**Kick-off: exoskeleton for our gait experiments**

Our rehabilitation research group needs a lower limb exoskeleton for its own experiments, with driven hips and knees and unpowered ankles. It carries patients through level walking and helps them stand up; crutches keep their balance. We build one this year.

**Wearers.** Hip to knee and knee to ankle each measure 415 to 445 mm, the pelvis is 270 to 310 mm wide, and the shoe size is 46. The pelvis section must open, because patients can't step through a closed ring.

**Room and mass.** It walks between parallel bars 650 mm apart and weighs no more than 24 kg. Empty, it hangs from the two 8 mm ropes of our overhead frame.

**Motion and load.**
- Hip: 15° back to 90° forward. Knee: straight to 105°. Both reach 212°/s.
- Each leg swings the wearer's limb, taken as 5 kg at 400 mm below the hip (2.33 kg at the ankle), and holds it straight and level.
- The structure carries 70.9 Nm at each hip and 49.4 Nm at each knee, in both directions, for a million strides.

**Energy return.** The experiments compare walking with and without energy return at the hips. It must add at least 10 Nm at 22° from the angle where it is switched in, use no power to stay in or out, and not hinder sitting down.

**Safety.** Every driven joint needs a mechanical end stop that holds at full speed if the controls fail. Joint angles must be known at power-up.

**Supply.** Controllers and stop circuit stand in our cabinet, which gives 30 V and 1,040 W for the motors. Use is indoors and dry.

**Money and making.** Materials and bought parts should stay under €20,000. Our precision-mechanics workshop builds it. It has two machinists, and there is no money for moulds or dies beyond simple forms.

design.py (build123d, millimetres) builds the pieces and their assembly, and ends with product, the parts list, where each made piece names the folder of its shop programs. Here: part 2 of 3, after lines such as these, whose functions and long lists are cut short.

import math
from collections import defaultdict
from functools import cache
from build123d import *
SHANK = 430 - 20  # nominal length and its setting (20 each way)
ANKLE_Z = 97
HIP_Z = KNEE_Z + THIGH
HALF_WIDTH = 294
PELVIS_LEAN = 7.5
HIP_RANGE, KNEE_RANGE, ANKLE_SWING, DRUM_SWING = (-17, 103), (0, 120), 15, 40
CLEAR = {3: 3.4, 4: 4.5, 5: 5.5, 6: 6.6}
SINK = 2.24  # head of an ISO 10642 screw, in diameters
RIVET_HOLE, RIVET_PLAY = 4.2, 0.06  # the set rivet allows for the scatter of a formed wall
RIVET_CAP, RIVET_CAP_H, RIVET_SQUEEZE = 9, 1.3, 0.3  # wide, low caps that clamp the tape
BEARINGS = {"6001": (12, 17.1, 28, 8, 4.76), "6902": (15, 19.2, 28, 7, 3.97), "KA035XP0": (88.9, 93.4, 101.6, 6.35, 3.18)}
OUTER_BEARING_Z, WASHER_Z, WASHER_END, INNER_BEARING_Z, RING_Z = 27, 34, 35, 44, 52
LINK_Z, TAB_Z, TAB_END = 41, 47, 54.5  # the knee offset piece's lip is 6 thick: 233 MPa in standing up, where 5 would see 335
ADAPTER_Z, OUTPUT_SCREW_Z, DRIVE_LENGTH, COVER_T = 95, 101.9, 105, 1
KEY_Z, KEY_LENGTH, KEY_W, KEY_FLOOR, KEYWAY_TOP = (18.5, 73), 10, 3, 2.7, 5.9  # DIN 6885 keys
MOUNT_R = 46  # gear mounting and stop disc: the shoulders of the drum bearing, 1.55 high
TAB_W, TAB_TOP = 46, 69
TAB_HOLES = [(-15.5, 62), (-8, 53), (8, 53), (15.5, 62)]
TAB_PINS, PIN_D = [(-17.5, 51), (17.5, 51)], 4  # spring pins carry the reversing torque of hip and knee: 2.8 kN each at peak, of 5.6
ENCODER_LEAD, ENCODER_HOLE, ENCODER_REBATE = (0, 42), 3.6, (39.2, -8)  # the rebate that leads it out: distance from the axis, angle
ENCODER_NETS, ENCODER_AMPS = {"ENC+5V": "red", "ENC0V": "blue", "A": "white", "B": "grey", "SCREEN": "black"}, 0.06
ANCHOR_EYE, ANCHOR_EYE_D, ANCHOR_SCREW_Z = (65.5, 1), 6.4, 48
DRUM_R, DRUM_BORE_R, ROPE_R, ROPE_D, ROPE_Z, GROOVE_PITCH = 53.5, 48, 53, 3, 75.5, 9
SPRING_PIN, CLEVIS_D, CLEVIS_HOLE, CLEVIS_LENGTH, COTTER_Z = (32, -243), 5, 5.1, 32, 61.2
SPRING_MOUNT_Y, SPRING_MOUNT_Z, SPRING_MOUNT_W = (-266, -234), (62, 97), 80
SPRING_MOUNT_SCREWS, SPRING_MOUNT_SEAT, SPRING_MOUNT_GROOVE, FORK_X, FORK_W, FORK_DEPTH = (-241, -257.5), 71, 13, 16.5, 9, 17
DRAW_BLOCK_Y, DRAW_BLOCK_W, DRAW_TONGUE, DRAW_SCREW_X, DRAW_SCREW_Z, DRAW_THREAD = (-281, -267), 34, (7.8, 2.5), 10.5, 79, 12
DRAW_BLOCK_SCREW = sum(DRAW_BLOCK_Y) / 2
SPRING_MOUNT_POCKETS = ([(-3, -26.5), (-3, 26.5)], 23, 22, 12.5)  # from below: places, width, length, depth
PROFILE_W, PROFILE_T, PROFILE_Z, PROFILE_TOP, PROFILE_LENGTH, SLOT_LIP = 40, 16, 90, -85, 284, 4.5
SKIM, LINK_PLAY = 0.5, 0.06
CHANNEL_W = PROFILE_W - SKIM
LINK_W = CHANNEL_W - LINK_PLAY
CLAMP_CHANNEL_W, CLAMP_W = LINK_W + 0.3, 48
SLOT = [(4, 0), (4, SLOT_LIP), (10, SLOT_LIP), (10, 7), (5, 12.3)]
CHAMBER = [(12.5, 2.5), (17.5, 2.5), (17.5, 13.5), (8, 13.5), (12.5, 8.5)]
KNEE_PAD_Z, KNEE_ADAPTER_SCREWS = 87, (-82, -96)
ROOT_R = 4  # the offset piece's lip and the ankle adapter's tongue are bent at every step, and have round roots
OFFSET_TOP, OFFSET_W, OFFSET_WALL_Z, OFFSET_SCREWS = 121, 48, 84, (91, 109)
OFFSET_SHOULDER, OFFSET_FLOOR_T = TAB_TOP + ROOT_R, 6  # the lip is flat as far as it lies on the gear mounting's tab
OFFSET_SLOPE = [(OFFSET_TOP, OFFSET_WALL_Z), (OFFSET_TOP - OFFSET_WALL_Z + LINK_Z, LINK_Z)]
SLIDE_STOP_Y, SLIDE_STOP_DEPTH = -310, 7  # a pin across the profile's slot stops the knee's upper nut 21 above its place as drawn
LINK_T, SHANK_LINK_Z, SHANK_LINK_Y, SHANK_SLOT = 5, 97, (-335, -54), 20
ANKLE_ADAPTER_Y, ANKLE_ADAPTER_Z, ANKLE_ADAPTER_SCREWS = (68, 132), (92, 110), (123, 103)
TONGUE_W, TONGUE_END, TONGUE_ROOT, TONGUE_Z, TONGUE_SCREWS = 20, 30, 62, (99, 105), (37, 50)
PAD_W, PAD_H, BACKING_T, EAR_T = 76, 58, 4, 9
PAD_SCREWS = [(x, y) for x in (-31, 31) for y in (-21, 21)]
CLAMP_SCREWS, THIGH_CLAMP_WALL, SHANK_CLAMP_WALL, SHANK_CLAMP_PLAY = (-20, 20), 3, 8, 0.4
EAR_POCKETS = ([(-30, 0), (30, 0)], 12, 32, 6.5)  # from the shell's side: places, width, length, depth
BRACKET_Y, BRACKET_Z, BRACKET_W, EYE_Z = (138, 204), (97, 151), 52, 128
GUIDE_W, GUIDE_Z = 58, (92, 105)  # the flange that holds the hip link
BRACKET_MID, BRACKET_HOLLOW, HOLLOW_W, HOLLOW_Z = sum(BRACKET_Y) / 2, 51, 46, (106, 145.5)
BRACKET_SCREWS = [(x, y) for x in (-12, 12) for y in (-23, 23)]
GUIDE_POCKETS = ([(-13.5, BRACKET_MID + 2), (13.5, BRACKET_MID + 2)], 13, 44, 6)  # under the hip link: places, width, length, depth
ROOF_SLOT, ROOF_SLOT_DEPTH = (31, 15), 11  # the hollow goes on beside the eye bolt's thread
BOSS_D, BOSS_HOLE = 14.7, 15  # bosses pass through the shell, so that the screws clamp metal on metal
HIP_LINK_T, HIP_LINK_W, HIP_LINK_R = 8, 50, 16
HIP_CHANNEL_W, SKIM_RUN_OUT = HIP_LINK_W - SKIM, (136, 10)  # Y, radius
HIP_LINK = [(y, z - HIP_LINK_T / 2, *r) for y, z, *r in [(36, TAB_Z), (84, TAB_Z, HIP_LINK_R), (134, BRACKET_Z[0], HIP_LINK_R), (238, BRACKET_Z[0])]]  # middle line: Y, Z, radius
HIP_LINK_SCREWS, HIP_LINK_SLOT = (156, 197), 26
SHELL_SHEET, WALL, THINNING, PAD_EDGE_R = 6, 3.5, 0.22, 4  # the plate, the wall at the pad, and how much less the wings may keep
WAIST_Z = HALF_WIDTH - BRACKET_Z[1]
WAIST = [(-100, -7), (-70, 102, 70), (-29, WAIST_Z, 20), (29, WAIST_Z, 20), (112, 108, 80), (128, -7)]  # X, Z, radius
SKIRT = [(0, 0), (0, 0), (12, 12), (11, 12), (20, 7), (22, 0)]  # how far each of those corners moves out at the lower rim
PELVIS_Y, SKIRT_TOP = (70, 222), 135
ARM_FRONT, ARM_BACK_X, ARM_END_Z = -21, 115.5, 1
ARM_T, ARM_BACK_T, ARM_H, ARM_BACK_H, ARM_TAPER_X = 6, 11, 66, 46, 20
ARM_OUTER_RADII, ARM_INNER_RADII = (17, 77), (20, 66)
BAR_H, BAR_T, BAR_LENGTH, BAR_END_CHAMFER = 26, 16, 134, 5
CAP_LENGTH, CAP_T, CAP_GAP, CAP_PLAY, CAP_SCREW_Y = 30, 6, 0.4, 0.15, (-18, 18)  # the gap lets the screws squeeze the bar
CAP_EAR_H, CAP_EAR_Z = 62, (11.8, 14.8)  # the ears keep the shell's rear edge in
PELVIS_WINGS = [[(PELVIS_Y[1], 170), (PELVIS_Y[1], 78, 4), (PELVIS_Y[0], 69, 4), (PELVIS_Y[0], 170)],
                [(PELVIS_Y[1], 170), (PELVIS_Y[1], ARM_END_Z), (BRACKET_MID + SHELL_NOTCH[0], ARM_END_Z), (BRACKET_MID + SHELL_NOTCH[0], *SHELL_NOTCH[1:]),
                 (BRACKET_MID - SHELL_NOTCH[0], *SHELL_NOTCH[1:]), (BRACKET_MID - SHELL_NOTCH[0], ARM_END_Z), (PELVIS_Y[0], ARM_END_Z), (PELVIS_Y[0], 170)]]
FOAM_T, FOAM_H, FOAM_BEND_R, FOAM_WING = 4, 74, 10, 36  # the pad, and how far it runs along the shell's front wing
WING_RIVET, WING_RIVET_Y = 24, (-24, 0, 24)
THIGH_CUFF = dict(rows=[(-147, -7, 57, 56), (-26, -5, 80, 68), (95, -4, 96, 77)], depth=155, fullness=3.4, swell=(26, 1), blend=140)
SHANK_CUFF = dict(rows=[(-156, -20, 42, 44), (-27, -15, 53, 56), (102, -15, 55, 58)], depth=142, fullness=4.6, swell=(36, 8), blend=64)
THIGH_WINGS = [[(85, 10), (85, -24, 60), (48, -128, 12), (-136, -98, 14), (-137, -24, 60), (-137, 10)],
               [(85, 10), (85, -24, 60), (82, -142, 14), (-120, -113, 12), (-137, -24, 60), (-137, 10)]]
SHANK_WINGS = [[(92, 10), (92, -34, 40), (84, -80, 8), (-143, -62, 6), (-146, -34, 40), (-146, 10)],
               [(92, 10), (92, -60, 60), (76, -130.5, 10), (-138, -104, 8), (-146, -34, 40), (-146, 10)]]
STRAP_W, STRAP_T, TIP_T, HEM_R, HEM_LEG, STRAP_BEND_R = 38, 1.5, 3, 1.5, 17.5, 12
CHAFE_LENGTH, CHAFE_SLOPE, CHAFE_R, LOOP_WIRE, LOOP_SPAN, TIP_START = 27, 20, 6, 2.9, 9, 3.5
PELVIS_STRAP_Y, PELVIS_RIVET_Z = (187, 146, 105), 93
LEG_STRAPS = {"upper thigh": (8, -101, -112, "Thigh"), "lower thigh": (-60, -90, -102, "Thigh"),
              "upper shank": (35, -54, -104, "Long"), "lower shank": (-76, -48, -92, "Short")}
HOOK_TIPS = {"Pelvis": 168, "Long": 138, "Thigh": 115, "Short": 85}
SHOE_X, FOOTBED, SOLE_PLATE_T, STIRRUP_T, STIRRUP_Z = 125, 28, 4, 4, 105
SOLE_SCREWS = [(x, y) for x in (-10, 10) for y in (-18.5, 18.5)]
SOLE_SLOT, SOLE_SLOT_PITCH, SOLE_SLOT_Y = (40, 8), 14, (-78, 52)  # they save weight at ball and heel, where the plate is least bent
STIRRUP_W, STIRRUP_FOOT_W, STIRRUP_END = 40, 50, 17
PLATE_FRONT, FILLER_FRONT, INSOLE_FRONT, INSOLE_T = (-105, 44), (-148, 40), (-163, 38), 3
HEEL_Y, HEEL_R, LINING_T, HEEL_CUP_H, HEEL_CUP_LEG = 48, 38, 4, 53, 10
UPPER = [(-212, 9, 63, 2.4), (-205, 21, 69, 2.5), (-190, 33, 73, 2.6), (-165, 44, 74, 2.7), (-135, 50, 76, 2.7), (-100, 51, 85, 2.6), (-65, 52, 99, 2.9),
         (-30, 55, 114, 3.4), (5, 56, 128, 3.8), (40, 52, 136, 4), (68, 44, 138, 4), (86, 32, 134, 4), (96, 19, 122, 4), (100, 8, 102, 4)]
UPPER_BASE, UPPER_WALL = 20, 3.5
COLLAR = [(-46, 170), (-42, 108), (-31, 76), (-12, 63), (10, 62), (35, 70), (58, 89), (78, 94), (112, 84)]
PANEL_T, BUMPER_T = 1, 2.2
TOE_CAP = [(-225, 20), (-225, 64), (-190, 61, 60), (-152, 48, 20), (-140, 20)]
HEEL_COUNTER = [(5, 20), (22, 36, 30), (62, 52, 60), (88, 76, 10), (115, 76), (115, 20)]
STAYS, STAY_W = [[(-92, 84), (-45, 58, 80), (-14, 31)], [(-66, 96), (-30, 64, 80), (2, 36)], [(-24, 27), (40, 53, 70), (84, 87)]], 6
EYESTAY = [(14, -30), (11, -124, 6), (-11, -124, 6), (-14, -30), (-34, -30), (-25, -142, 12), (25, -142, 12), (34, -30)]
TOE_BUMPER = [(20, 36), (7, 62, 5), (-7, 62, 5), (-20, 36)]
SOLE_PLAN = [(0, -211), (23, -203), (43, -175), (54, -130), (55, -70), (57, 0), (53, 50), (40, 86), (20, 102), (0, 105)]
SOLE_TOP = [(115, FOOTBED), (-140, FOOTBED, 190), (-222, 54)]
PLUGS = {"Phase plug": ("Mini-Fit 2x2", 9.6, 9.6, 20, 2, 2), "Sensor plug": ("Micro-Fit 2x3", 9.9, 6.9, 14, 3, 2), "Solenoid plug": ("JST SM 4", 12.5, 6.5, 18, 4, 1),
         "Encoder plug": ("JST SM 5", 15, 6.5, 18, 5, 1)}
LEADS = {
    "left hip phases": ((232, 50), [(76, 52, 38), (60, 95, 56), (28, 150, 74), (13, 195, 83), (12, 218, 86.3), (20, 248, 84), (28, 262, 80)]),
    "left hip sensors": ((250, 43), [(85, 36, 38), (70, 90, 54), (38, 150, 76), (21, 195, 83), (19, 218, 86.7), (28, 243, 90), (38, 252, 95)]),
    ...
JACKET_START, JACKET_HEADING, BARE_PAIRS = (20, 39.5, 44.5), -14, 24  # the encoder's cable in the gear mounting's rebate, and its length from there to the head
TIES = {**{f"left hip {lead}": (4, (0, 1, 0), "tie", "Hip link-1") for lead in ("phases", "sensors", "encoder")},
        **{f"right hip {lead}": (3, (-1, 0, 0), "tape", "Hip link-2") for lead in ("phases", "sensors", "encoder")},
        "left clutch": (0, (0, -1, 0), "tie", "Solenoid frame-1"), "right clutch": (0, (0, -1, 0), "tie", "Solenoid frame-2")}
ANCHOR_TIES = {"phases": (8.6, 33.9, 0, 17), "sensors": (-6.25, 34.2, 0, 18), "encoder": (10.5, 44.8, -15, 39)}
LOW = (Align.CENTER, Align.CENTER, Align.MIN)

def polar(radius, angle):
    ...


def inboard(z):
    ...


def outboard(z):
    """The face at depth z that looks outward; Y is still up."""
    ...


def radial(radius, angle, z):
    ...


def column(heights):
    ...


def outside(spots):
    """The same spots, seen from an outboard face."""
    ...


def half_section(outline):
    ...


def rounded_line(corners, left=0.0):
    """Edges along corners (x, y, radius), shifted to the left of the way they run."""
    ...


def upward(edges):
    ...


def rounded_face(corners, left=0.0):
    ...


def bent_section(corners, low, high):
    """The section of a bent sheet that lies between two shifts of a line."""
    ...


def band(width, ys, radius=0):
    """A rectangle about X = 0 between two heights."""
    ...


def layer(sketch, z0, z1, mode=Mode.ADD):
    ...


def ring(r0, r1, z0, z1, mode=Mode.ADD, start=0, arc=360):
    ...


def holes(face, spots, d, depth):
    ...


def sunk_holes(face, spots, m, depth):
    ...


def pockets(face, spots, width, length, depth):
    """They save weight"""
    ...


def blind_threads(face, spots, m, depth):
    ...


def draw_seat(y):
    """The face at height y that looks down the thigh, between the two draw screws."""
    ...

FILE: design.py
def make_spring_mounting():
    (outer, inner), (bottom, top), draw_holes = SPRING_MOUNT_Z, SPRING_MOUNT_Y, column((-DRAW_SCREW_X, DRAW_SCREW_X))
    with BuildPart() as part:
        layer(band(SPRING_MOUNT_W, SPRING_MOUNT_Y), outer, PROFILE_Z)
        layer(band(CLAMP_W, SPRING_MOUNT_Y), PROFILE_Z, inner)
        layer(band(CLAMP_CHANNEL_W, SPRING_MOUNT_Y), PROFILE_Z, inner, Mode.SUBTRACT)
        layer(band(SPRING_MOUNT_GROOVE, SPRING_MOUNT_Y), outer, SPRING_MOUNT_SEAT, Mode.SUBTRACT)
        with BuildSketch(Plane.XZ.offset(-top)):  # forks for the springs' eyes
            with Locations((-FORK_X - 20, ROPE_Z), (FORK_X + 20, ROPE_Z)):
                RectangleRounded(40, FORK_W, 3.5)
        extrude(amount=FORK_DEPTH, mode=Mode.SUBTRACT)
        holes(outboard(outer), [SPRING_PIN, *outside([SPRING_PIN])], CLEVIS_HOLE, PROFILE_Z - outer)
        holes(outboard(SPRING_MOUNT_SEAT), column(SPRING_MOUNT_SCREWS), CLEAR[6], PROFILE_Z - SPRING_MOUNT_SEAT)
        holes(draw_seat(bottom), draw_holes, 6, DRAW_THREAD)
        holes(draw_seat(bottom + DRAW_THREAD), draw_holes, CLEAR[6], top - bottom - DRAW_THREAD)
        pockets(draw_seat(bottom), *SPRING_MOUNT_POCKETS)
    return part.part


def make_draw_block():
    with BuildPart() as part:
        layer(band(DRAW_BLOCK_W, DRAW_BLOCK_Y), SPRING_MOUNT_SEAT, PROFILE_Z)
        layer(band(DRAW_TONGUE[0], DRAW_BLOCK_Y), PROFILE_Z, PROFILE_Z + DRAW_TONGUE[1])  # runs in the 8 mm T-slot
        holes(outboard(SPRING_MOUNT_SEAT), [(0, DRAW_BLOCK_SCREW)], CLEAR[6], 30)
        holes(draw_seat(DRAW_BLOCK_Y[0]), column((-DRAW_SCREW_X, DRAW_SCREW_X)), CLEAR[6], DRAW_BLOCK_Y[1] - DRAW_BLOCK_Y[0])
    return part.part


# ---- Links ----
def profile_section():
    """Stock slot profile 40 x 16, slot 8: its outline and its two chambers."""
    half = SLOT[::-1] + [(PROFILE_W / 2 - 1.5, 0), (PROFILE_W / 2, 1.5), (PROFILE_W / 2, PROFILE_T - 1.5), (PROFILE_W / 2 - 1.5, PROFILE_T)]
    return half + outside(half[::-1]), [CHAMBER, outside(CHAMBER[::-1])]


def make_thigh_profile():
    outline, chambers = profile_section()
    with BuildPart() as part:
        with BuildSketch():
            Polygon(*outline, align=None)
            for chamber in chambers:
                Polygon(*chamber, align=None, mode=Mode.SUBTRACT)
            Rectangle(LINK_W, 3 * PROFILE_T, mode=Mode.INTERSECT)
        extrude(amount=PROFILE_LENGTH)
        # Through the near flank and both walls of the slot
        holes(radial(LINK_W / 2, 0, PROFILE_TOP - SLIDE_STOP_Y), [(0, -SLIDE_STOP_DEPTH)], PIN_D, LINK_W / 2 + 14)
    return part.part


def make_knee_offset_piece():
    with BuildPart() as part:
        side = [(OFFSET_TOP, DRIVE_LENGTH), *OFFSET_SLOPE, (42, LINK_Z), (42, TAB_Z), (OFFSET_SHOULDER, TAB_Z, ROOT_R), (OFFSET_SHOULDER, DRIVE_LENGTH)]
        extrude(Plane.YZ * rounded_face(side), amount=OFFSET_W / 2, both=True)
        holes(inboard(TAB_Z), [(0, 0)], 2 * MOUNT_R + 0.6, TAB_Z - LINK_Z)
        layer(band(CHANNEL_W, (TAB_TOP, OFFSET_TOP)), PROFILE_Z, DRIVE_LENGTH, Mode.SUBTRACT)
        layer(band(OFFSET_W - 9, (OFFSET_SHOULDER + OFFSET_FLOOR_T, OFFSET_TOP + 20), 6.5), LINK_Z, OFFSET_WALL_Z, Mode.SUBTRACT)
        holes(outboard(OFFSET_WALL_Z), column(OFFSET_SCREWS), CLEAR[6], PROFILE_Z - OFFSET_WALL_Z)
        sunk_holes(outboard(LINK_Z), TAB_HOLES, 5, TAB_Z - LINK_Z)
        holes(outboard(LINK_Z), TAB_PINS, PIN_D, TAB_Z - LINK_Z)
    return part.part


def make_shank_link(width=LINK_W):
    upper = (KNEE_ADAPTER_SCREWS[0] + SHANK_SLOT, KNEE_ADAPTER_SCREWS[1])
    lower = (ANKLE_ADAPTER_SCREWS[0] - SHANK, ANKLE_ADAPTER_SCREWS[1] - SHANK - SHANK_SLOT)
    with BuildPart() as part:
        with BuildSketch():
            add(band(PROFILE_W, SHANK_LINK_Y, 4))
            Rectangle(width, 2 * SHANK, mode=Mode.INTERSECT)
            for top, bottom in (upper, lower):  # each slot gives half of the length setting
                with Locations((0, (top + bottom) / 2)):
                    SlotCenterToCenter(top - bottom, CLEAR[6], rotation=90, mode=Mode.SUBTRACT)
        extrude(amount=LINK_T)
    return part.part


def make_ankle_adapter():
    (bottom, top), (outer, inner) = ANKLE_ADAPTER_Y, ANKLE_ADAPTER_Z
    flank = [(24, top), (24, bottom, 4), (TONGUE_W / 2, bottom - 5, 5.5), (TONGUE_W / 2, TONGUE_END)]
    with BuildPart() as part:
        layer(rounded_face(flank + [(-x, *rest) for x, *rest in flank[::-1]]), outer, inner)
        for face, skin in zip(TONGUE_Z, ANKLE_ADAPTER_Z):  # the tongue is a 20 x 6 orthotic system bar
            step = [(0, face), (TONGUE_ROOT, face, ROOT_R), (TONGUE_ROOT, skin), (0, skin)]
            extrude(Plane.YZ * rounded_face(step), amount=TONGUE_W, both=True, mode=Mode.SUBTRACT)
        layer(band(CHANNEL_W, (SHANK + SHANK_LINK_Y[0] - 1, top + 20), 3.5), SHANK_LINK_Z, inner, Mode.SUBTRACT)
        holes(outboard(outer), column(ANKLE_ADAPTER_SCREWS), CLEAR[6], SHANK_LINK_Z - outer)
        sunk_holes(outboard(TONGUE_Z[0]), column(TONGUE_SCREWS), 5, TONGUE_Z[1] - TONGUE_Z[0])
    return part.part


def shell_clamp(link, wall, hole):
    """A hat over a link, standing on the shell's pad."""
    ends = (-PAD_H / 2, PAD_H / 2)
    with BuildPart() as part:
        layer(band(PAD_W, ends, 2), 0, EAR_T)
        layer(band(CLAMP_W, ends), 0, link + wall)
        layer(band(CLAMP_CHANNEL_W, ends), 0, link, Mode.SUBTRACT)
        holes(inboard(EAR_T), PAD_SCREWS, 4, EAR_T)
        holes(inboard(link + wall), column(CLAMP_SCREWS), hole, wall)
        pockets(outboard(0), *EAR_POCKETS)
    return part.part


def make_thigh_clamp():
    return shell_clamp(PROFILE_T, THIGH_CLAMP_WALL, CLEAR[4])


def make_shank_clamp():
    return shell_clamp(LINK_T + SHANK_CLAMP_PLAY, SHANK_CLAMP_WALL - SHANK_CLAMP_PLAY, 5)  # slides on the link until its set screws are tightened


def make_backing_plate():
    with BuildPart() as part:
        with BuildSketch():
            RectangleRounded(PAD_W, PAD_H, 6)
        extrude(amount=BACKING_T)
        sunk_holes(inboard(BACKING_T), PAD_SCREWS, 4, BACKING_T)
    return part.part


def hip_link_outline(longer=0.0):
    """Seen from the side; its blank is longer by what the crank takes up."""
    with BuildSketch(mode=Mode.PRIVATE) as sketch:
        add(band(HIP_LINK_W, (42, HIP_LINK[-1][0] + longer)))
        fillet(sketch.vertices().group_by(Axis.Y)[-1], 8)
        Circle(MOUNT_R + 0.4, mode=Mode.SUBTRACT)
        with Locations(*[(0, y + HIP_LINK_SLOT / 2 + longer) for y in HIP_LINK_SCREWS]):
            SlotCenterToCenter(HIP_LINK_SLOT, CLEAR[6], rotation=90, mode=Mode.SUBTRACT)
    return sketch.sketch


def make_hip_link():
    with BuildPart() as part:
        extrude(Plane.YZ * bent_section(HIP_LINK, -HIP_LINK_T / 2, HIP_LINK_T / 2), amount=HIP_LINK_W, both=True)
        layer(hip_link_outline(), 0, DRIVE_LENGTH, Mode.INTERSECT)
        start, r = SKIM_RUN_OUT
        with BuildSketch():  # flanks that fit the pelvis bracket
            with Locations(*[(way * ((HIP_CHANNEL_W - LINK_PLAY) / 2 + r), start + 60) for way in (-1, 1)]):
                SlotCenterToCenter(120, 2 * r, rotation=90)
        extrude(amount=DRIVE_LENGTH, mode=Mode.SUBTRACT)
        holes(inboard(TAB_Z), TAB_HOLES, CLEAR[5], HIP_LINK_T)
        holes(inboard(TAB_Z), TAB_PINS, PIN_D, HIP_LINK_T)
    return part.part


def make_pelvis_bracket():
    (bottom, top), (outer, inner) = BRACKET_Y, BRACKET_Z
    arm_screws = [(x, BRACKET_MID + y) for x, y in BRACKET_SCREWS]
    with BuildPart() as part:
        layer(band(GUIDE_W, BRACKET_Y), *GUIDE_Z)
        layer(band(BRACKET_W, BRACKET_Y), GUIDE_Z[1], inner)
        layer(band(HIP_CHANNEL_W, BRACKET_Y), GUIDE_Z[0], outer, Mode.SUBTRACT)
        with Locations(*[(x, y, inner) for x, y in arm_screws]):
            Cylinder(BOSS_D / 2, WALL, align=LOW)
        with BuildSketch(Plane.XZ.offset(-bottom)):  # hollow from below
            with Locations((0, sum(HOLLOW_Z) / 2)):
                RectangleRounded(HOLLOW_W, HOLLOW_Z[1] - HOLLOW_Z[0], 7.5)
        extrude(amount=-BRACKET_HOLLOW, mode=Mode.SUBTRACT)
        with BuildSketch(Plane.XZ.offset(-bottom - BRACKET_HOLLOW)):
            with Locations(*[(way * (HOLLOW_W - ROOF_SLOT[1]) / 2, HOLLOW_Z[0] + ROOF_SLOT[0] / 2) for way in (-1, 1)]):
                SlotOverall(*ROOF_SLOT, rotation=90)
        extrude(amount=-ROOF_SLOT_DEPTH, mode=Mode.SUBTRACT)
        pockets(outboard(outer), *GUIDE_POCKETS)
        holes(outboard(outer), column(HIP_LINK_SCREWS[:1]), 6, 12)
        blind_threads(outboard(outer), column(HIP_LINK_SCREWS[1:]), 6, 15)
        holes(inboard(inner + WALL), arm_screws[::2], 6, 12)
        blind_threads(inboard(inner + WALL), arm_screws[1::2], 6, 12)
        holes(radial(top, 90, EYE_Z), [(0, 0)], 8, top - bottom - BRACKET_HOLLOW)
    return part.part


# ---- Shells ----
@cache
def pelvis_form(inset):
    """The left half of the wearer's pelvis: the shell's outside, or with inset = WALL its inside."""
    sections, skirt, thinner = [], SKIRT_TOP - PELVIS_Y[0] + 6, 0 if inset else THINNING
    for share in (0, 1 / 3, 2 / 3, 1):
        flares = [Vector(flare) * share ** 2 * (1 - 2 * inset * math.hypot(*flare) / skirt ** 2) for flare in SKIRT]
        corners = [(x + flare.X, z + flare.Y + thinner * (z == WAIST_Z), *r) for (x, z, *r), flare in zip(WAIST, flares)]
        sections.append(Plane.XZ.offset(share * skirt - SKIRT_TOP) * rounded_face(corners, -inset - thinner))
    with BuildPart(mode=Mode.PRIVATE) as form:
        loft(sections)
        extrude(sections[0], amount=PELVIS_Y[1] + 6 - SKIRT_TOP, dir=(0, 1, 0))
    return form.part


@cache
def cuff_form(limb, inset):
    """The outer side of the wearer's left thigh or shank, with a flat pad for the clamp."""
    cuff = {"thigh": THIGH_CUFF, "shank": SHANK_CUFF}[limb]
    rows, (rise, fuller) = cuff["rows"], cuff["swell"]

    def spot(u, y):
        _, crown, front, rear = (sum(a[i] * math.prod((y - b[0]) / (a[0] - b[0]) for b in rows if b is not a) for a in rows) for i in range(4))
        near = math.cos(math.pi / 2 * min(max(abs(y) - 22, 0) / (cuff["blend"] - 22), 1)) ** 2
        across = (front if u < 0 else rear) * math.sqrt(1 - max(1 - u * u, 0) ** (cuff["fullness"] + fuller * near ** 2 * (1 - u * u) ** 5)) + 0.055 * cuff["depth"] * abs(u) ** 3
        return Vector(math.copysign(across, u), y, crown + rise * near * (1 - u * u) ** 2 - cuff["depth"] * u * u)

    def inward(u, y):
        normal = (spot(u + 0.001, y) - spot(u - 0.001, y)).cross(spot(u, y + 0.1) - spot(u, y - 0.1)).normalized()
        return spot(u, y) - normal * (inset or THINNING)

    steps, sections = [k / 10 for k in range(-10, 11)], []
    for k in range(41):
        y = rows[0][0] + (rows[-1][0] - rows[0][0]) * k / 40
        points = [Vector(p.X, y, p.Z) for p in (inward(u, 2 * y - inward(u, y).Y) for u in steps)]
        sections.append(Face(Wire([Edge.make_spline(points, parameters=steps), Edge.make_line(points[-1], points[0])])))
    with BuildPart(mode=Mode.PRIVATE) as form:
        loft(sections)
        split(bisect_by=Plane.XY.offset(-inset), keep=Keep.BOTTOM)
        if not inset:
            fillet(form.faces().filter_by(Plane.XY).sort_by(Axis.Z)[-1].edges(), PAD_EDGE_R)
    return form.part


def form_of(limb, inset=0):
    return pelvis_form(inset) if limb == "pelvis" else cuff_form(limb, inset)


def handed(v, side):
    return Vector(v.X * side, v.Y, v.Z)


@cache
def rivet_seat(limb, wing, y, z, side):
    """The tangent plane on the front (-1) or rear (1) wing of a shell; its X runs level toward the wing's edge."""
    point, normal = max(form_of(limb).find_intersection_points(Axis((0, y, z), (1, 0, 0))), key=lambda hit: wing * hit[0].X)
    return Plane(handed(point, side), x_dir=handed(Vector(0, wing, 0).cross(normal), side), z_dir=handed(normal, side))


def waist_seat(start, end, along, y, side):
    """A plane on a flat of the pelvis shell, so far from one corner toward another."""
    a, b = Vector(start[0], y, start[1]), Vector(end[0], y, end[1])
    way = (b - a).normalized()
    normal = way.cross(Vector(0, 1, 0))
    return Plane(handed(a + way * along, side), x_dir=handed(way, side), z_dir=handed(normal if normal.dot(a) > 0 else -normal, side))


def wing_seats(side):
    return [waist_seat(WAIST[2], WAIST[1], WING_RIVET, BRACKET_MID + y, side) for y in WING_RIVET_Y]


def strap_seats(strap, side):
    y, front, rear, _ = LEG_STRAPS[strap]
    limb = strap.split()[1]
    return rivet_seat(limb, -1, y, front, side), rivet_seat(limb, 1, y, rear, side)


def shell_holes(limb, side):
    """Each hole's seat and diameter."""
    if limb == "pelvis":
        rivets = [rivet_seat(limb, -1, y, PELVIS_RIVET_Z, side) for y in PELVIS_STRAP_Y] + wing_seats(side)
        screws = [(Plane((x, BRACKET_MID + y, WAIST_Z)), BOSS_HOLE) for x, y in BRACKET_SCREWS]
    else:
        rivets = [seat for strap in LEG_STRAPS if limb in strap for seat in strap_seats(strap, side)]
        screws = [(Plane((x, y, 0)), CLEAR[4]) for x, y in PAD_SCREWS]
    return [(seat, RIVET_HOLE) for seat in rivets] + screws


def shell(limb, wings, side):
    skin, room, drilled = form_of(limb), form_of(limb, WALL), shell_holes(limb, 1)
    with BuildPart() as part:
        add(skin)
        for way, wing in zip((-1, 1), wings):
            with BuildSketch(Plane.YZ):
                Rectangle(600, 600)
                add(rounded_face(wing), mode=Mode.SUBTRACT)
            extrude(amount=way * 200, mode=Mode.SUBTRACT)
        add(room, mode=Mode.SUBTRACT)
        with Locations(*[seat for seat, d in drilled if d == RIVET_HOLE]):
            Cylinder(RIVET_HOLE / 2, 3 * WALL, mode=Mode.SUBTRACT)
        with Locations(*[seat for seat, d in drilled if d != RIVET_HOLE]):
            Cylinder(drilled[-1][1] / 2, 3 * WALL, mode=Mode.SUBTRACT)
        if side < 0:
            mirror(part.part, about=Plane.YZ, mode=Mode.REPLACE)
    return part.part


def make_left_pelvis_shell():
    return shell("pelvis", PELVIS_WINGS, 1)


def make_right_pelvis_shell():
    return shell("pelvis", PELVIS_WINGS, -1)

def make_left_thigh_shell():
    return shell("thigh", THIGH_WINGS, 1)


def make_right_thigh_shell():
    return shell("thigh", THIGH_WINGS, -1)


def make_left_shank_shell():
    return shell("shank", SHANK_WINGS, 1)  # the rear wing runs straight out, so that it leaves its form


def make_right_shank_shell():
    return shell("shank", SHANK_WINGS, -1)


def toward(start, end, distance):
    point = Vector(start[:2]) + (Vector(end[:2]) - Vector(start[:2])).normalized() * distance
    return point.X, point.Y


def inset_line(points, insets, radii):
    """The corners of a line whose every leg is moved toward the wearer by its own inset."""
    legs = []
    for a, b, inset in zip(points, points[1:], insets):
        way = (Vector(b[:2]) - Vector(a[:2])).normalized()
        legs.append((*[Vector(p[:2]) + Vector(way.Y, -way.X) * inset for p in (a, b)], way))
    corners = [a + u * (b - a).cross(v).Z / u.cross(v).Z for (a, _, u), (b, _, v) in zip(legs, legs[1:])]
    start, end = legs[0][0], legs[-1][1]
    return [(start.X, start.Y), *[(p.X, p.Y, r) for p, r in zip(corners, radii)], (end.X, end.Y)]


def arm_way():
    """Along the shell from the bracket's rear edge, then straight across the back."""
    (x0, z0, _), (x1, z1, _) = WAIST[3:5]
    back = ARM_BACK_X + WALL
    return [(x0, z0), (back, z0 + (z1 - z0) * (back - x0) / (x1 - x0)), (back, ARM_END_Z)]


ARM_INSETS = (WALL + ARM_T, WALL + ARM_T, WALL + ARM_BACK_T)
BAR_SEAT = Plane((ARM_BACK_X, 0, 0), x_dir=(0, 0, -1), z_dir=(1, 0, 0))
CAP_SEAT = BAR_SEAT.shift_origin((ARM_BACK_X, 0, ARM_END_Z + CAP_LENGTH / 2))


def arm_plan():
    way = [(ARM_FRONT, WAIST_Z), *arm_way()]
    return rounded_face(inset_line(way, [WALL] * 3, ARM_OUTER_RADII) + inset_line(way, ARM_INSETS, ARM_INNER_RADII)[::-1])


def make_pelvis_arm():
    """Thickens toward the back, and has no hole between bracket and clamp. At the widest setting the hips' opposed 71 Nm twist the pelvis by 3.5 degrees,
    with 103 MPa here and 78 in the bar (137 and 104 at peak); the alloy endures 159"""
    edge = [(ARM_FRONT, ARM_H / 2), (ARM_TAPER_X, ARM_H / 2), (ARM_BACK_X, ARM_BACK_H / 2)]
    with BuildPart() as part:
        extrude(Plane.XZ * arm_plan(), amount=ARM_H, both=True)
        layer(rounded_face(edge + [(x, -y) for x, y in edge[::-1]]), 0, WAIST_Z, Mode.INTERSECT)
        sunk_holes(outboard(WAIST_Z - WALL - ARM_T), BRACKET_SCREWS, 6, ARM_T)
        holes(CAP_SEAT, column(CAP_SCREW_Y), 5, ARM_BACK_T)
    return part.part


def make_back_bar():
    """Joins the two pelvis arms, and sets their width"""
    with BuildPart() as part:
        Box(BAR_LENGTH, BAR_H, BAR_T, align=LOW)
        chamfer(part.edges().filter_by(Axis.Y).group_by(Axis.Z)[0], 1)
        chamfer(part.edges().filter_by(Axis.Y).group_by(Axis.Z)[-1], BAR_END_CHAMFER)
    return part.part


def make_bar_clamp():
    """Presses the back bar on a pelvis arm with 12 kN, half as much again as the hips' peak torque pries with"""
    with BuildPart() as part:
        layer(band(CAP_LENGTH, (-ARM_BACK_H / 2, ARM_BACK_H / 2), 8), CAP_GAP, BAR_T + CAP_T)
        layer(band(CAP_LENGTH, (-CAP_EAR_H / 2, CAP_EAR_H / 2), 3), *CAP_EAR_Z)
        Box(CAP_LENGTH, BAR_H + CAP_PLAY, BAR_T, align=LOW, mode=Mode.SUBTRACT)
        holes(inboard(BAR_T + CAP_T), column(CAP_SCREW_Y), CLEAR[5], BAR_T + CAP_T)
    return part.part


def pad_line():
    return inset_line([toward(WAIST[2], WAIST[1], FOAM_WING), WAIST[2], *arm_way()], (WALL, *ARM_INSETS), (FOAM_BEND_R, *ARM_INNER_RADII))


def make_pelvis_pad():
    """Glued on an arm, over its sunk screws; its front end is riveted to the shell, which takes no glue"""
    with BuildPart() as part:
        extrude(Plane.XZ * bent_section(pad_line(), -FOAM_T, 0), amount=FOAM_H / 2, both=True)
        with Locations(*[Pos(0, -BRACKET_MID) * seat.offset(-WALL).location for seat in wing_seats(1)]):
            Cylinder(RIVET_HOLE / 2, 3 * FOAM_T, mode=Mode.SUBTRACT)
    return part.part


# ---- Straps: a riveted chafe holds a steel loop; the strap turns back through it, and its hook tip closes on the strap ----
HEM_Z = STRAP_T + HEM_R


def closure(front, rear, reach, droop):
    """From the seats of its two rivets: the places of chafe, loop and strap, and the strap's shape."""
    chafe = front.location * Pos(CHAFE_LENGTH, 0) * Rot(0, 0, 180)
    loop = front.location * Pos(CHAFE_LENGTH, 0, HEM_Z) * Rot(0, droop, 0)
    bar, corner = loop * Pos(LOOP_SPAN, 0), rear.origin + rear.x_dir * reach
    span = Plane(bar).to_local_coords(corner)
    pitch = math.atan2(-span.Z, span.X) - math.asin(HEM_Z / math.hypot(span.X, span.Z))
    strap = bar * Rot(0, math.degrees(pitch), 0) * Pos(0, 0, -HEM_Z)
    end = Plane(strap.inverse() * rear.location)
    angle, skew = math.degrees(math.acos(end.z_dir.Z)), math.degrees(math.atan2(end.z_dir.Y, end.z_dir.X))
    bend = Pos(Plane(strap).to_local_coords(corner)) * Rot(0, 0, skew) * Pos(-STRAP_BEND_R * math.tan(math.radians(angle / 2)), 0)
    rivet = Plane(after_bend(bend, angle)).to_local_coords(end.origin)
    return dict(chafe=chafe, loop=loop, strap=strap, bend=bend, angle=angle, rivet=(rivet.X, rivet.Y), seats=(front, rear))


def after_bend(bend, angle):
    return bend * Pos(0, 0, -STRAP_BEND_R) * Rot(0, angle, 0) * Pos(0, 0, STRAP_BEND_R)


def leg_closure(strap, side):
    return closure(*strap_seats(strap, side), reach=44 if "shank" in strap else 38, droop=45)


def pelvis_closure(y=PELVIS_STRAP_Y[0], side=1):
    far = Rot(0, 180, 0) * rivet_seat("pelvis", -1, y, PELVIS_RIVET_Z, -side).location
    return closure(rivet_seat("pelvis", -1, y, PELVIS_RIVET_Z, side), Plane(far), reach=24, droop=24)


def round_end(x, y=0.0, hole=True):
    """Tape from X = 0 to a round end about (x, y)."""
    r = STRAP_W / 2
    with BuildSketch(mode=Mode.PRIVATE) as sketch:
        with BuildLine():
            Polyline((x, y + r), (0, r), (0, -r), (x, y - r))
            ThreePointArc((x, y - r), (x + r, y), (x, y + r))
        make_face()
        if hole:
            with Locations((x, y)):
                Circle(RIVET_HOLE / 2, mode=Mode.SUBTRACT)
    return sketch.sketch


def strap_span(bend):
    r = STRAP_W / 2
    return Face(Wire.make_polygon([(0, -r), (bend * Pos(0, -r)).position, (bend * Pos(0, r)).position, (0, r)]))


def hem(angle, leg=HEM_LEG):
    section, bar = Plane.YZ * band(STRAP_W, (0, STRAP_T)), Axis((0, 0, HEM_Z), (0, 1, 0))
    revolve(section, bar, angle)
    extrude(section.rotate(bar, angle), amount=-leg)


def chafe_slope():
    """The length of the slope on which the upper layer comes down, and the X from which it lies flat."""
    slope, radii = math.radians(CHAFE_SLOPE), HEM_R + STRAP_T + CHAFE_R
    length = (2 * HEM_R - RIVET_PLAY - radii * (1 - math.cos(slope))) / math.sin(slope)
    return length, radii * math.sin(slope) + length * math.cos(slope)


def make_chafe():
    """Doubled round the loop; the rivet passes through both layers."""
    (length, x), z = chafe_slope(), STRAP_T + RIVET_PLAY
    with BuildPart() as part:
        layer(round_end(CHAFE_LENGTH), 0, STRAP_T)
        hem(180 + CHAFE_SLOPE, length)
        revolve(Plane.YZ.offset(x) * band(STRAP_W, (z, z + STRAP_T)), Axis((x, 0, z + STRAP_T + CHAFE_R), (0, 1, 0)), CHAFE_SLOPE)
        layer(Pos(x, 0) * round_end(CHAFE_LENGTH - x), z, z + STRAP_T)
    return part.part


def make_strap(shape):
    bend, angle = shape["bend"], shape["angle"]
    leg = after_bend(bend, angle)
    with BuildPart() as part:
        layer(strap_span(bend), 0, STRAP_T)
        hem(180)
        revolve(bend * (Plane.YZ * band(STRAP_W, (0, STRAP_T))), Axis((0, 0, -STRAP_BEND_R), (0, 1, 0)).located(bend), angle)
        extrude(leg * round_end(*shape["rivet"]), amount=STRAP_T, dir=Plane(leg).z_dir)
    return part.part


def make_hook_tip(kind):
    with BuildPart() as part:
        layer(round_end(HOOK_TIPS[kind] - STRAP_W / 2, hole=False), 0, TIP_T)
    return part.part


def make_strap_loop():
    with BuildPart() as part:
        with BuildSketch(mode=Mode.PRIVATE) as path:
            with Locations((LOOP_SPAN / 2, 0)):
                RectangleRounded(LOOP_SPAN, STRAP_W + 6, 2.5)
        with BuildSketch(Plane.XZ):
            Circle(LOOP_WIRE / 2)
        sweep(path=path.wire())
    return part.part


# ---- Ankle and foot ----
def make_ankle_joint():
    """Orthotic system joint: head with bar socket, cover plate, pivot and two spring ducts."""
    outer, inner = STIRRUP_Z - 8, STIRRUP_Z + 8
    with BuildPart() as part:
        flank = [(13, 57), (13, 34), (24, 32, 3), (25, 0, 8), (10, -13, 8)]
        layer(rounded_face(flank + [(-x, *rest) for x, *rest in flank[::-1]]), outer, inner)
        for way in (-1, 1):
            with Locations(Pos(way * 18.5, 6, STIRRUP_Z) * Rot(0, 0, -way * 6) * Rot(-90, 0, 0)):
                Cylinder(7, 38, align=LOW)
                Cylinder(4.5, 43, align=LOW)  # setting screw
        layer(band(TONGUE_W + 0.1, (TONGUE_END - 0.5, 60)), outer, TONGUE_Z[1], Mode.SUBTRACT)
        with BuildSketch(inboard(STIRRUP_Z)):
            x, y = polar(40, ANKLE_SWING)
            Polygon((-x, -30), (x, -30), (x, y), (0, 0), (-x, y), align=None)
            Circle(11.3)
            Circle(3.97, mode=Mode.SUBTRACT)
        extrude(amount=STIRRUP_T / 2 + 0.05, both=True, mode=Mode.SUBTRACT)
        ring(4.5, 5.5, outer, outer + 0.6, Mode.SUBTRACT)  # pivot screw
        holes(outboard(outer), column((0, 22)), 3.5, 1.5)
        holes(inboard(inner), column(TONGUE_SCREWS), 5, 8)
    return part.part


def make_stirrup():
    sole = FOOTBED + SOLE_PLATE_T + STIRRUP_T / 2 - ANKLE_Z
    middle = HALF_WIDTH - SHOE_X
    line = [(0, STIRRUP_Z), (-17, STIRRUP_Z, 4), (-29, STIRRUP_Z + 17, 4), (sole, STIRRUP_Z + 17, 6), (sole, middle + STIRRUP_END)]
    flank = [(STIRRUP_W / 2, 0), (STIRRUP_W / 2, -36), (STIRRUP_FOOT_W / 2, -54), (STIRRUP_FOOT_W / 2, -ANKLE_Z)]
    with BuildPart() as part:
        extrude(Plane.YZ * bent_section(line, -STIRRUP_T / 2, STIRRUP_T / 2), amount=STIRRUP_FOOT_W, both=True)
        layer(rounded_face(flank + outside(flank[::-1])), 0, HALF_WIDTH, Mode.INTERSECT)
        with BuildSketch(inboard(STIRRUP_Z)):
            Polygon((-22, 0), (-22, -4), (-15, -12), (15, -12), (22, -4), (22, 0), align=None)
            Circle(11)
        extrude(amount=STIRRUP_T / 2, both=True)
        holes(inboard(STIRRUP_Z + STIRRUP_T), [(0, 0)], 8, 2 * STIRRUP_T)
        holes(radial(STIRRUP_T / 2 - sole, -90, middle), SOLE_SCREWS, 4, STIRRUP_T)
    return part.part


def footprint(front, corner):
    ball, (y, half) = PLATE_FRONT[::-1], front
    flank = [(HEEL_R, HEEL_Y), *[ball] * (front != PLATE_FRONT), (half, y, corner)]
    edges = rounded_line(flank + [(-x, *rest) for x, *rest in flank[::-1]])
    return upward(edges + [Edge.make_three_point_arc((-HEEL_R, HEEL_Y), (0, HEEL_Y + HEEL_R), (HEEL_R, HEEL_Y))])


def make_sole_plate():
    """From the heel to the ball of the foot"""
    with BuildPart() as part:
        with BuildSketch():
            add(footprint(PLATE_FRONT, 5))
            with Locations(*column(SOLE_SLOT_Y)), GridLocations(SOLE_SLOT_PITCH, 0, 4, 1):
                SlotOverall(*SOLE_SLOT, rotation=90, mode=Mode.SUBTRACT)
        extrude(amount=SOLE_PLATE_T)
        sunk_holes(outboard(0), SOLE_SCREWS, 4, SOLE_PLATE_T)
    return part.part


def toe_wedge_section():
    return [(PLATE_FRONT[0], 0), (PLATE_FRONT[0], SOLE_PLATE_T), (FILLER_FRONT[0] + 4, SOLE_PLATE_T), (FILLER_FRONT[0] + 4, 3), (PLATE_FRONT[0] - 12, 0)]


def make_toe_wedge():
    """Fills the step in front of the sole plate"""
    with BuildPart() as part:
        extrude(Plane.YZ * rounded_face(toe_wedge_section()), amount=FILLER_FRONT[1], both=True)
    return part.part


def make_insole_filler():
    """Lies level with the stirrup's foot"""
    with BuildPart() as part:
        with BuildSketch():
            add(footprint(FILLER_FRONT, 5))
            with Locations((39 - STIRRUP_END, 0)):
                RectangleRounded(80, STIRRUP_FOOT_W + 2, 1, mode=Mode.SUBTRACT)
        extrude(amount=STIRRUP_T)
    return part.part


def make_insole():
    with BuildPart() as part:
        layer(footprint(INSOLE_FRONT, 15), 0, INSOLE_T)
    return part.part


def make_heel_cup():
    with BuildPart() as part:
        ring(HEEL_R - LINING_T, HEEL_R, 0, HEEL_CUP_H, arc=180)
        with Locations(*[(way * (HEEL_R - LINING_T / 2), -HEEL_CUP_LEG / 2) for way in (-1, 1)]):
            Box(LINING_T, HEEL_CUP_LEG, HEEL_CUP_H, align=LOW)
    return part.part


def sole_side():
    """The sole seen from the side, with toe spring and heel bevel."""
    return Plane.YZ * rounded_face([*SOLE_TOP, (-222, 46), (-130, 0, 200), (70, 0, 80), (115, 12)])


def last(inset):
    sections = []
    for y, half, top, fullness in UPPER:
        turns = [math.pi * k / 12 for k in range(13)]
        ways = [(math.cos(t), math.sin(t), (abs(math.cos(t)) ** fullness + abs(math.sin(t)) ** fullness) ** (1 / fullness)) for t in turns]
        along = y - inset * (2 * y - UPPER[0][0] - UPPER[-1][0]) / (UPPER[-1][0] - UPPER[0][0])
        points = [Vector((half - inset) * c / n, along, UPPER_BASE + (top - inset - UPPER_BASE) * s / n) for c, s, n in ways]
        sections.append(Face(Wire([Edge.make_spline(points, parameters=turns), Edge.make_line(points[-1], points[0])])))
    return sections


def make_shoe_upper():
    with BuildPart() as panels:
        for outline in (TOE_CAP, HEEL_COUNTER):
            extrude(Plane.YZ * rounded_face(outline), amount=80, both=True)
        for line in STAYS:
            extrude(Plane.YZ * bent_section(line, -STAY_W / 2, STAY_W / 2), amount=80, both=True)
        layer(rounded_face(EYESTAY), 50, 150)
        loft(last(-PANEL_T), mode=Mode.INTERSECT)
    with BuildPart() as bumper:
        extrude(Plane.XZ.offset(-UPPER[0][0]) * rounded_face(TOE_BUMPER), amount=15, both=True)
        loft(last(-BUMPER_T), mode=Mode.INTERSECT)
    with BuildPart() as part:
        loft(last(0))
        add(panels.part)
        add(bumper.part)
        extrude(Plane.YZ * rounded_face([(115, 0), *SOLE_TOP, (-222, 0)]), amount=80, both=True, mode=Mode.SUBTRACT)
        loft(last(UPPER_WALL), mode=Mode.SUBTRACT)
        with BuildSketch(Plane.YZ):
            with BuildLine():
                Spline(*COLLAR)
                Polyline(COLLAR[-1], (COLLAR[-1][0], COLLAR[0][1]), COLLAR[0])
            make_face()
        extrude(amount=80, both=True, mode=Mode.SUBTRACT)
    return part.part


def make_shoe_sole():
    with BuildPart() as part:
        for z, size in ((-1, 0.985), (14, 1.02), (34, 0.995), (56, 0.995)):
            with BuildSketch(Plane.XY.offset(z)):
                with BuildLine():
                    Spline(*[(x * size ** 2, (y + 50) * size - 50) for x, y in SOLE_PLAN + outside(SOLE_PLAN[-2:0:-1])], periodic=True)
                make_face()
        loft()
        extrude(sole_side(), amount=80, both=True, mode=Mode.INTERSECT)
        with BuildSketch(Plane.YZ):  # flex grooves
            with Locations((-175, 21), (-148, 10), (-118, 3), (-85, 0), (-20, 0), (35, 0), (70, 0)):
                SlotOverall(14, 4, rotation=90)
        extrude(amount=80, both=True, mode=Mode.SUBTRACT)
    return part.part


def instep(x, y):
    """Height of the upper, for the laces."""
    a, b = next((a, b) for a, b in zip(UPPER, UPPER[1:]) if a[0] <= y <= b[0])
    _, half, top, fullness = (u + (v - u) * (y - a[0]) / (b[0] - a[0]) for u, v in zip(a, b))
    return UPPER_BASE + (top - UPPER_BASE) * (1 - (abs(x) / half) ** fullness) ** (1 / fullness)


# ---- Standard parts ----
def socket_screw(head, m, length, key, top, deep):
    with BuildPart() as part:
        revolve(Plane.XZ * rounded_face([(0, top), *head, (m / 2, 0.1 * m - length), (0.4 * m, -length), (0, -length)]), Axis.Z)
        with BuildSketch(Plane.XY.offset(top)):
            RegularPolygon(key / 2, 6, major_radius=False)
        extrude(amount=-deep, mode=Mode.SUBTRACT)
    return part.part


def make_cap_screw(m, length):
    r, key = {3: (2.75, 2.5), 4: (3.5, 3), 5: (4.25, 4), 6: (5, 5)}[m]
    return socket_screw([(0.9 * r, m), (r, 0.9 * m), (r, 0), (m / 2, 0)], m, length, key, m, 0.55 * m)


def make_sunk_screw(m, length):
    return socket_screw([(SINK * m / 2, 0), (m / 2, (1 - SINK) * m / 2)], m, length, {3: 2, 4: 2.5, 5: 3, 6: 4}[m], 0, 0.44 * m)


def make_button_screw(m, length):
    r, key = {3: (2.85, 2), 4: (3.8, 2.5), 5: (4.75, 3), 6: (5.25, 4)}[m]
    return socket_screw([(0.66 * r, 0.55 * m, 0.3 * m), (r, 0.1 * m), (r, 0), (m / 2, 0)], m, length, key, 0.55 * m, 0.33 * m)


def make_set_screw(m, length):
    return socket_screw([(m / 2, 0)], m, length, m / 2, 0, 0.45 * m)


def make_draw_screw():
    with BuildPart() as part:
        with BuildSketch():
            RegularPolygon(5, 6, major_radius=False)
        extrude(amount=4)
        revolve(half_section([(0, 0), (3, 0), (3, -60, 0.6), (0, -60)]), Axis.Z)
    return part.part


def make_clevis_pin():
    with BuildPart() as part:
        revolve(half_section([(0, 1.6), (4, 1.6, 0.5), (4, 0), (CLEVIS_D / 2, 0), (CLEVIS_D / 2, -CLEVIS_LENGTH, 0.8), (0, -CLEVIS_LENGTH)]), Axis.Z)
        holes(radial(CLEVIS_D, 90, COTTER_Z - PROFILE_Z), [(0, 0)], 1.2, 2 * CLEVIS_D)
    return part.part


def make_spring_cotter():
    """Its straight leg lies along Y in the pin's hole; the other springs round the pin."""
    line = [(0, 6), (0, -21, 2.6), (6.5, -21, 2.6), (6.5, -15, 2.6), (1.6, -12, 2), (1.6, -3.6, 1.5), (3.9, 0, 3), (1.6, 3.6, 1.5), (3.6, 6.5)]
    with BuildPart() as part:
        with BuildSketch(Plane.XZ.offset(-line[0][1])) as wire:
            Circle(0.55)
        sweep(wire.sketch, Wire(rounded_line(line)))
    return part.part


def make_wave_washer():
    with BuildPart() as part:
        ring(11.9, 13.8, 0, WASHER_END - WASHER_Z)
    return part.part


def make_washer():
    with BuildPart() as part:
        ring(3.2, 6, 0, 1.6)
    return part.part


def make_nut():
    with BuildPart() as part:
        with BuildSketch():
            RegularPolygon(5, 6, major_radius=False)
            Circle(3, mode=Mode.SUBTRACT)
        extrude(amount=5.2)
        ring(3, 4.7, 5.2, 7)  # nylon insert
    return part.part


def make_slot_nut(m):
    """Its shoulders, at Z = 0, bear under the slot's lips."""
    flank = [(3.8, -1.5), (3.8, 0), (6.8, 0), (6.8, 3), (4, 6)]
    with BuildPart() as part:
        extrude(Plane.XZ * rounded_face(flank + outside(flank[::-1])), amount=8, both=True)
        holes(inboard(6), [(0, 0)], m, 8)
    return part.part


def tape_grip(layers):
    return layers * STRAP_T - RIVET_SQUEEZE


def make_cap_rivet(soft):
    """Through a shell and so much of tape or foam."""
    grip, r = WALL + RIVET_PLAY + soft, RIVET_CAP / 2
    cap = [(0, RIVET_CAP_H), (r - 1.5, RIVET_CAP_H, 3), (r, 0.3), (r, 0), (2, 0)]
    with BuildPart() as part:
        revolve(Plane.XZ * rounded_face(cap + [(x, -grip - z, *rest) for x, z, *rest in cap[::-1]]), Axis.Z)
    return part.part


def make_bearing_ring(name, inner):
    bore_d, split_d, outer_d, width, ball = BEARINGS[name]
    r, land = split_d / 2 + 0.05, (split_d + outer_d) / 4
    inner_ring = [(bore_d / 2, 0, 0.3), (split_d / 2, 0), (split_d / 2, width), (bore_d / 2, width, 0.3)]
    outer_ring = [(r, 0.3), (land, 0.3), (land, 0), (outer_d / 2, 0, 0.3), (outer_d / 2, width, 0.3), (land, width), (land, width - 0.3), (r, width - 0.3)]
    with BuildPart() as part:
        revolve(half_section(inner_ring if inner else outer_ring), Axis.Z)
        with Locations((0, 0, width / 2)):
            Torus((bore_d + outer_d) / 4, ball / 2 + 0.03 * inner, mode=Mode.SUBTRACT if inner else Mode.ADD)
    return part.part


def make_retaining_ring(inner_d, outer_d, thick, eye_r):
    with BuildPart() as part:
        half_gap = math.degrees(2.2 / eye_r)
        eyes = [polar(eye_r, 180 + way * half_gap) for way in (-1, 1)]
        ring(inner_d / 2, outer_d / 2, 0, thick, start=180 + half_gap, arc=360 - 2 * half_gap)
        with Locations(*eyes):
            Cylinder(1.5, thick, align=LOW)
        holes(inboard(thick), eyes, 1.2, thick)
    return part.part


def make_key():
    with BuildPart() as part:
        with BuildSketch(Plane.YZ):
            SlotOverall(KEY_LENGTH - 0.1, KEY_W, rotation=90)
        extrude(amount=KEY_W)
    return part.part


def make_spring_pin(length):
    """As it sits in its hole; free, it is 4.4 across."""
    with BuildPart() as part:
        revolve(half_section([(1.2, 0), (PIN_D / 2 + 0.01, 0, 0.3), (PIN_D / 2 + 0.01, -length, 0.3), (1.2, -length)]), Axis.Z, 350)
    return part.part


def make_o_ring(bore_d, cord):
    with BuildPart() as part:
        Torus((bore_d + cord) / 2, cord / 2)
    return part.part


def make_eye_bolt():
    with BuildPart() as part:
        revolve(half_section([(0, -13), (4, -13, 0.8), (4, 0), (10, 0), (10, 3), (7, 6), (0, 6)]), Axis.Z)
        with Locations(Pos(0, 0, 18.2) * Rot(90, 0, 0)):
            Torus(14, 3.8)
    return part.part


def make_plug(name):
    """A latched crimp housing; its wires leave at Z = 0, downward."""
    _, width, thick, length, columns, rows = PLUGS[name]
    with BuildPart() as part:
        Box(width, thick, length, align=LOW)
        with Locations((0, thick / 2, length * 0.3)):
            Box(3, 3, length * 0.6, align=LOW)
        with BuildSketch(Plane.XY.offset(length)):
            with GridLocations((width - 1) / columns, (thick - 1) / rows, columns, rows):
                Rectangle((width - 1) / columns - 1, (thick - 1) / rows - 1)
        extrude(amount=-length / 2, mode=Mode.SUBTRACT)
    return part.part


# ---- Places, bodies and order of assembly ----
places, bodies, joins = defaultdict(list), defaultdict(list, pelvis=[]), []
joints, stops, couples, drives, springs, cables, harnesses, plugs, loops = ([] for _ in range(9))
SIDES = {1: "left", -1: "right"}
IN, OUT, UP, DOWN = (0, 0, 1), (0, 0, -1), (0, 1, 0), (0, -1, 0)
FLIP = Rot(0, 180, 0)
LEAN = Pos(0, 0, HIP_Z) * Rot(PELVIS_LEAN, 0, 0) * Pos(0, 0, -HIP_Z)


def joint_frame(side, height):
    return Plane((side * HALF_WIDTH, 0, height), x_dir=(0, -side, 0), z_dir=(-side, 0, 0)).location


def point(frame, *xyz):
    return [round(v, 3) for v in (frame * Pos(*xyz)).position]


def direction(frame, xyz):
    return [round(v, 6) for v in (frame * Pos(*xyz)).position - frame.position]


class Bench:
    """A group that is built aside, step by step, in a frame of its own."""

    def __init__(self, name, frame, body):
        self.name, self.frame, self.body, self.steps = name, frame, body, []

    def copy(self, piece, place=Location(), body=None):
        places[piece].append(self.frame * place)
        bodies[body or self.body].append(f"{piece}-{len(places[piece])}")
        return bodies[body or self.body][-1]

    def step(self, copies, way, travel, **more):
        self.steps.append({"put": copies, **({"from": direction(self.frame, way), "travel": travel} if self.steps and way else {}), **more})
        return copies

    def put(self, piece, place=Location(), way=None, travel=40, body=None, **more):
        """Unless way says otherwise, the piece comes along its own Z."""
        return self.step([self.copy(piece, place, body)], way or direction(place, IN), travel, **more)[0]

    def several(self, piece, face, spots, travel=40, body=None):
        return self.step([self.copy(piece, face.location * Pos(x, y), body) for x, y in spots], tuple(face.z_dir), travel)

    def pin(self, piece, face, spots, copy):
        """Drives spring pins through that copy into the group's first."""
        for pin in self.several(piece, face, spots):
            joins.extend([[pin, copy, "press"], [pin, self.steps[0]["put"][0], "press"]])

    def take(self, group, way, travel):
        self.step(["@" + group.name], way, travel)
        self.steps.insert(-1, {"group": group.name, "steps": group.steps})

    def bearing(self, name, z, way, inner_body, outer_body):
        return self.step([self.copy(name + " inner ring", Pos(0, 0, z), inner_body), self.copy(name + " outer ring", Pos(0, 0, z), outer_body)], way, 30)


def hinge(name, on, moves, frame, z, axis, **more):
    joints.append({"name": name, "type": "hinge", "on": on, "moves": moves, "at": point(frame, 0, 0, z), "axis": axis, **more})


def wires(colours, gauge, amps, start="unit", end="plug"):
    return [[net, f"{start}.{k}", f"{end}.{k}", f"{gauge} {colour}", amps] for k, (net, colour) in enumerate(colours.items(), 1)]


def add_lead(bench, name, source, housing, conductors, anchor=None):
    """From a board, an encoder or a coil to a plug; the cabinet's cables latch on there."""
    lengths, way = LEADS[name]
    place = Plane(way[-1], z_dir=Vector(way[-1]) - Vector(way[-2])).location
    plug, end = bench.copy(housing, place), bench.frame * place
    plugs.append({"put": [plug], "from": direction(end, IN), "travel": 10})
    holds, via = {}, [lengths[0], *[point(bench.frame, *p) for p in way[:-2]]]
    if name in TIES:
        k, heading, how, holder = TIES[name]
        by = {"tie": holder} if how == "tie" else {"by": how, "on": holder}
        holds["tie"] = {**by, "at": via[k + 1], "along": direction(bench.frame, heading)}
        via[k + 1:k + 2] = ["tie", lengths[1]]
    if anchor:
        y, z, heading, length = ANCHOR_TIES[name.split()[-1]]
        frame = places["Lead anchor"][-1]
        holds["anchor"] = {"tie": anchor, "at": point(frame, ANCHOR_EYE[0], y, z), "along": direction(frame, (*polar(1, heading), 0))}
        via = [length, "anchor", *via]
    mouth = {"body": bench.body, "drawn": plug, "by": PLUGS[housing][0], "at": point(end, 0, 0, 0), "out": direction(end, OUT), "row": direction(end, (1, 0, 0))}
    harnesses.append({"name": name, "ends": {"unit": source, "plug": mouth}, "holds": holds, "runs": [["unit", *via, "plug"]], "wires": conductors})
    return harnesses[-1]


def add_encoder_lead(bench, name, head, anchor):
    """Supply and RS-485 are a twisted pair each, in a screen that the cabinet earths by the fifth pin. The jacket stops short of the corner into the head"""
    jacket = {"body": bench.body, "by": "strip", "at": point(bench.frame, *JACKET_START), "along": direction(bench.frame, (*polar(1, JACKET_HEADING), 0))}
    lead = add_lead(bench, name, jacket, "Encoder plug", wires(ENCODER_NETS, "AWG28 PTFE", ENCODER_AMPS, "head", "unit"), anchor)
    lead["ends"]["head"] = {"on": head, "by": "lead", "at": point(bench.frame, *ENCODER_LEAD, TAB_Z), "out": direction(bench.frame, OUT)}
    lead["ends"]["plug"]["fitted_in_place"] = True
    lead["runs"].append({"via": ["head", BARE_PAIRS, "unit"], "cover": "twisted"})
    lead["cables"] = [{"kind": "2x2xAWG28 screened twisted pair cable", "from": "unit", "to": "plug",
                       "cores": [[net, str(k), str(k), colour, ENCODER_AMPS] for k, (net, colour) in enumerate(ENCODER_NETS.items(), 1)]}]
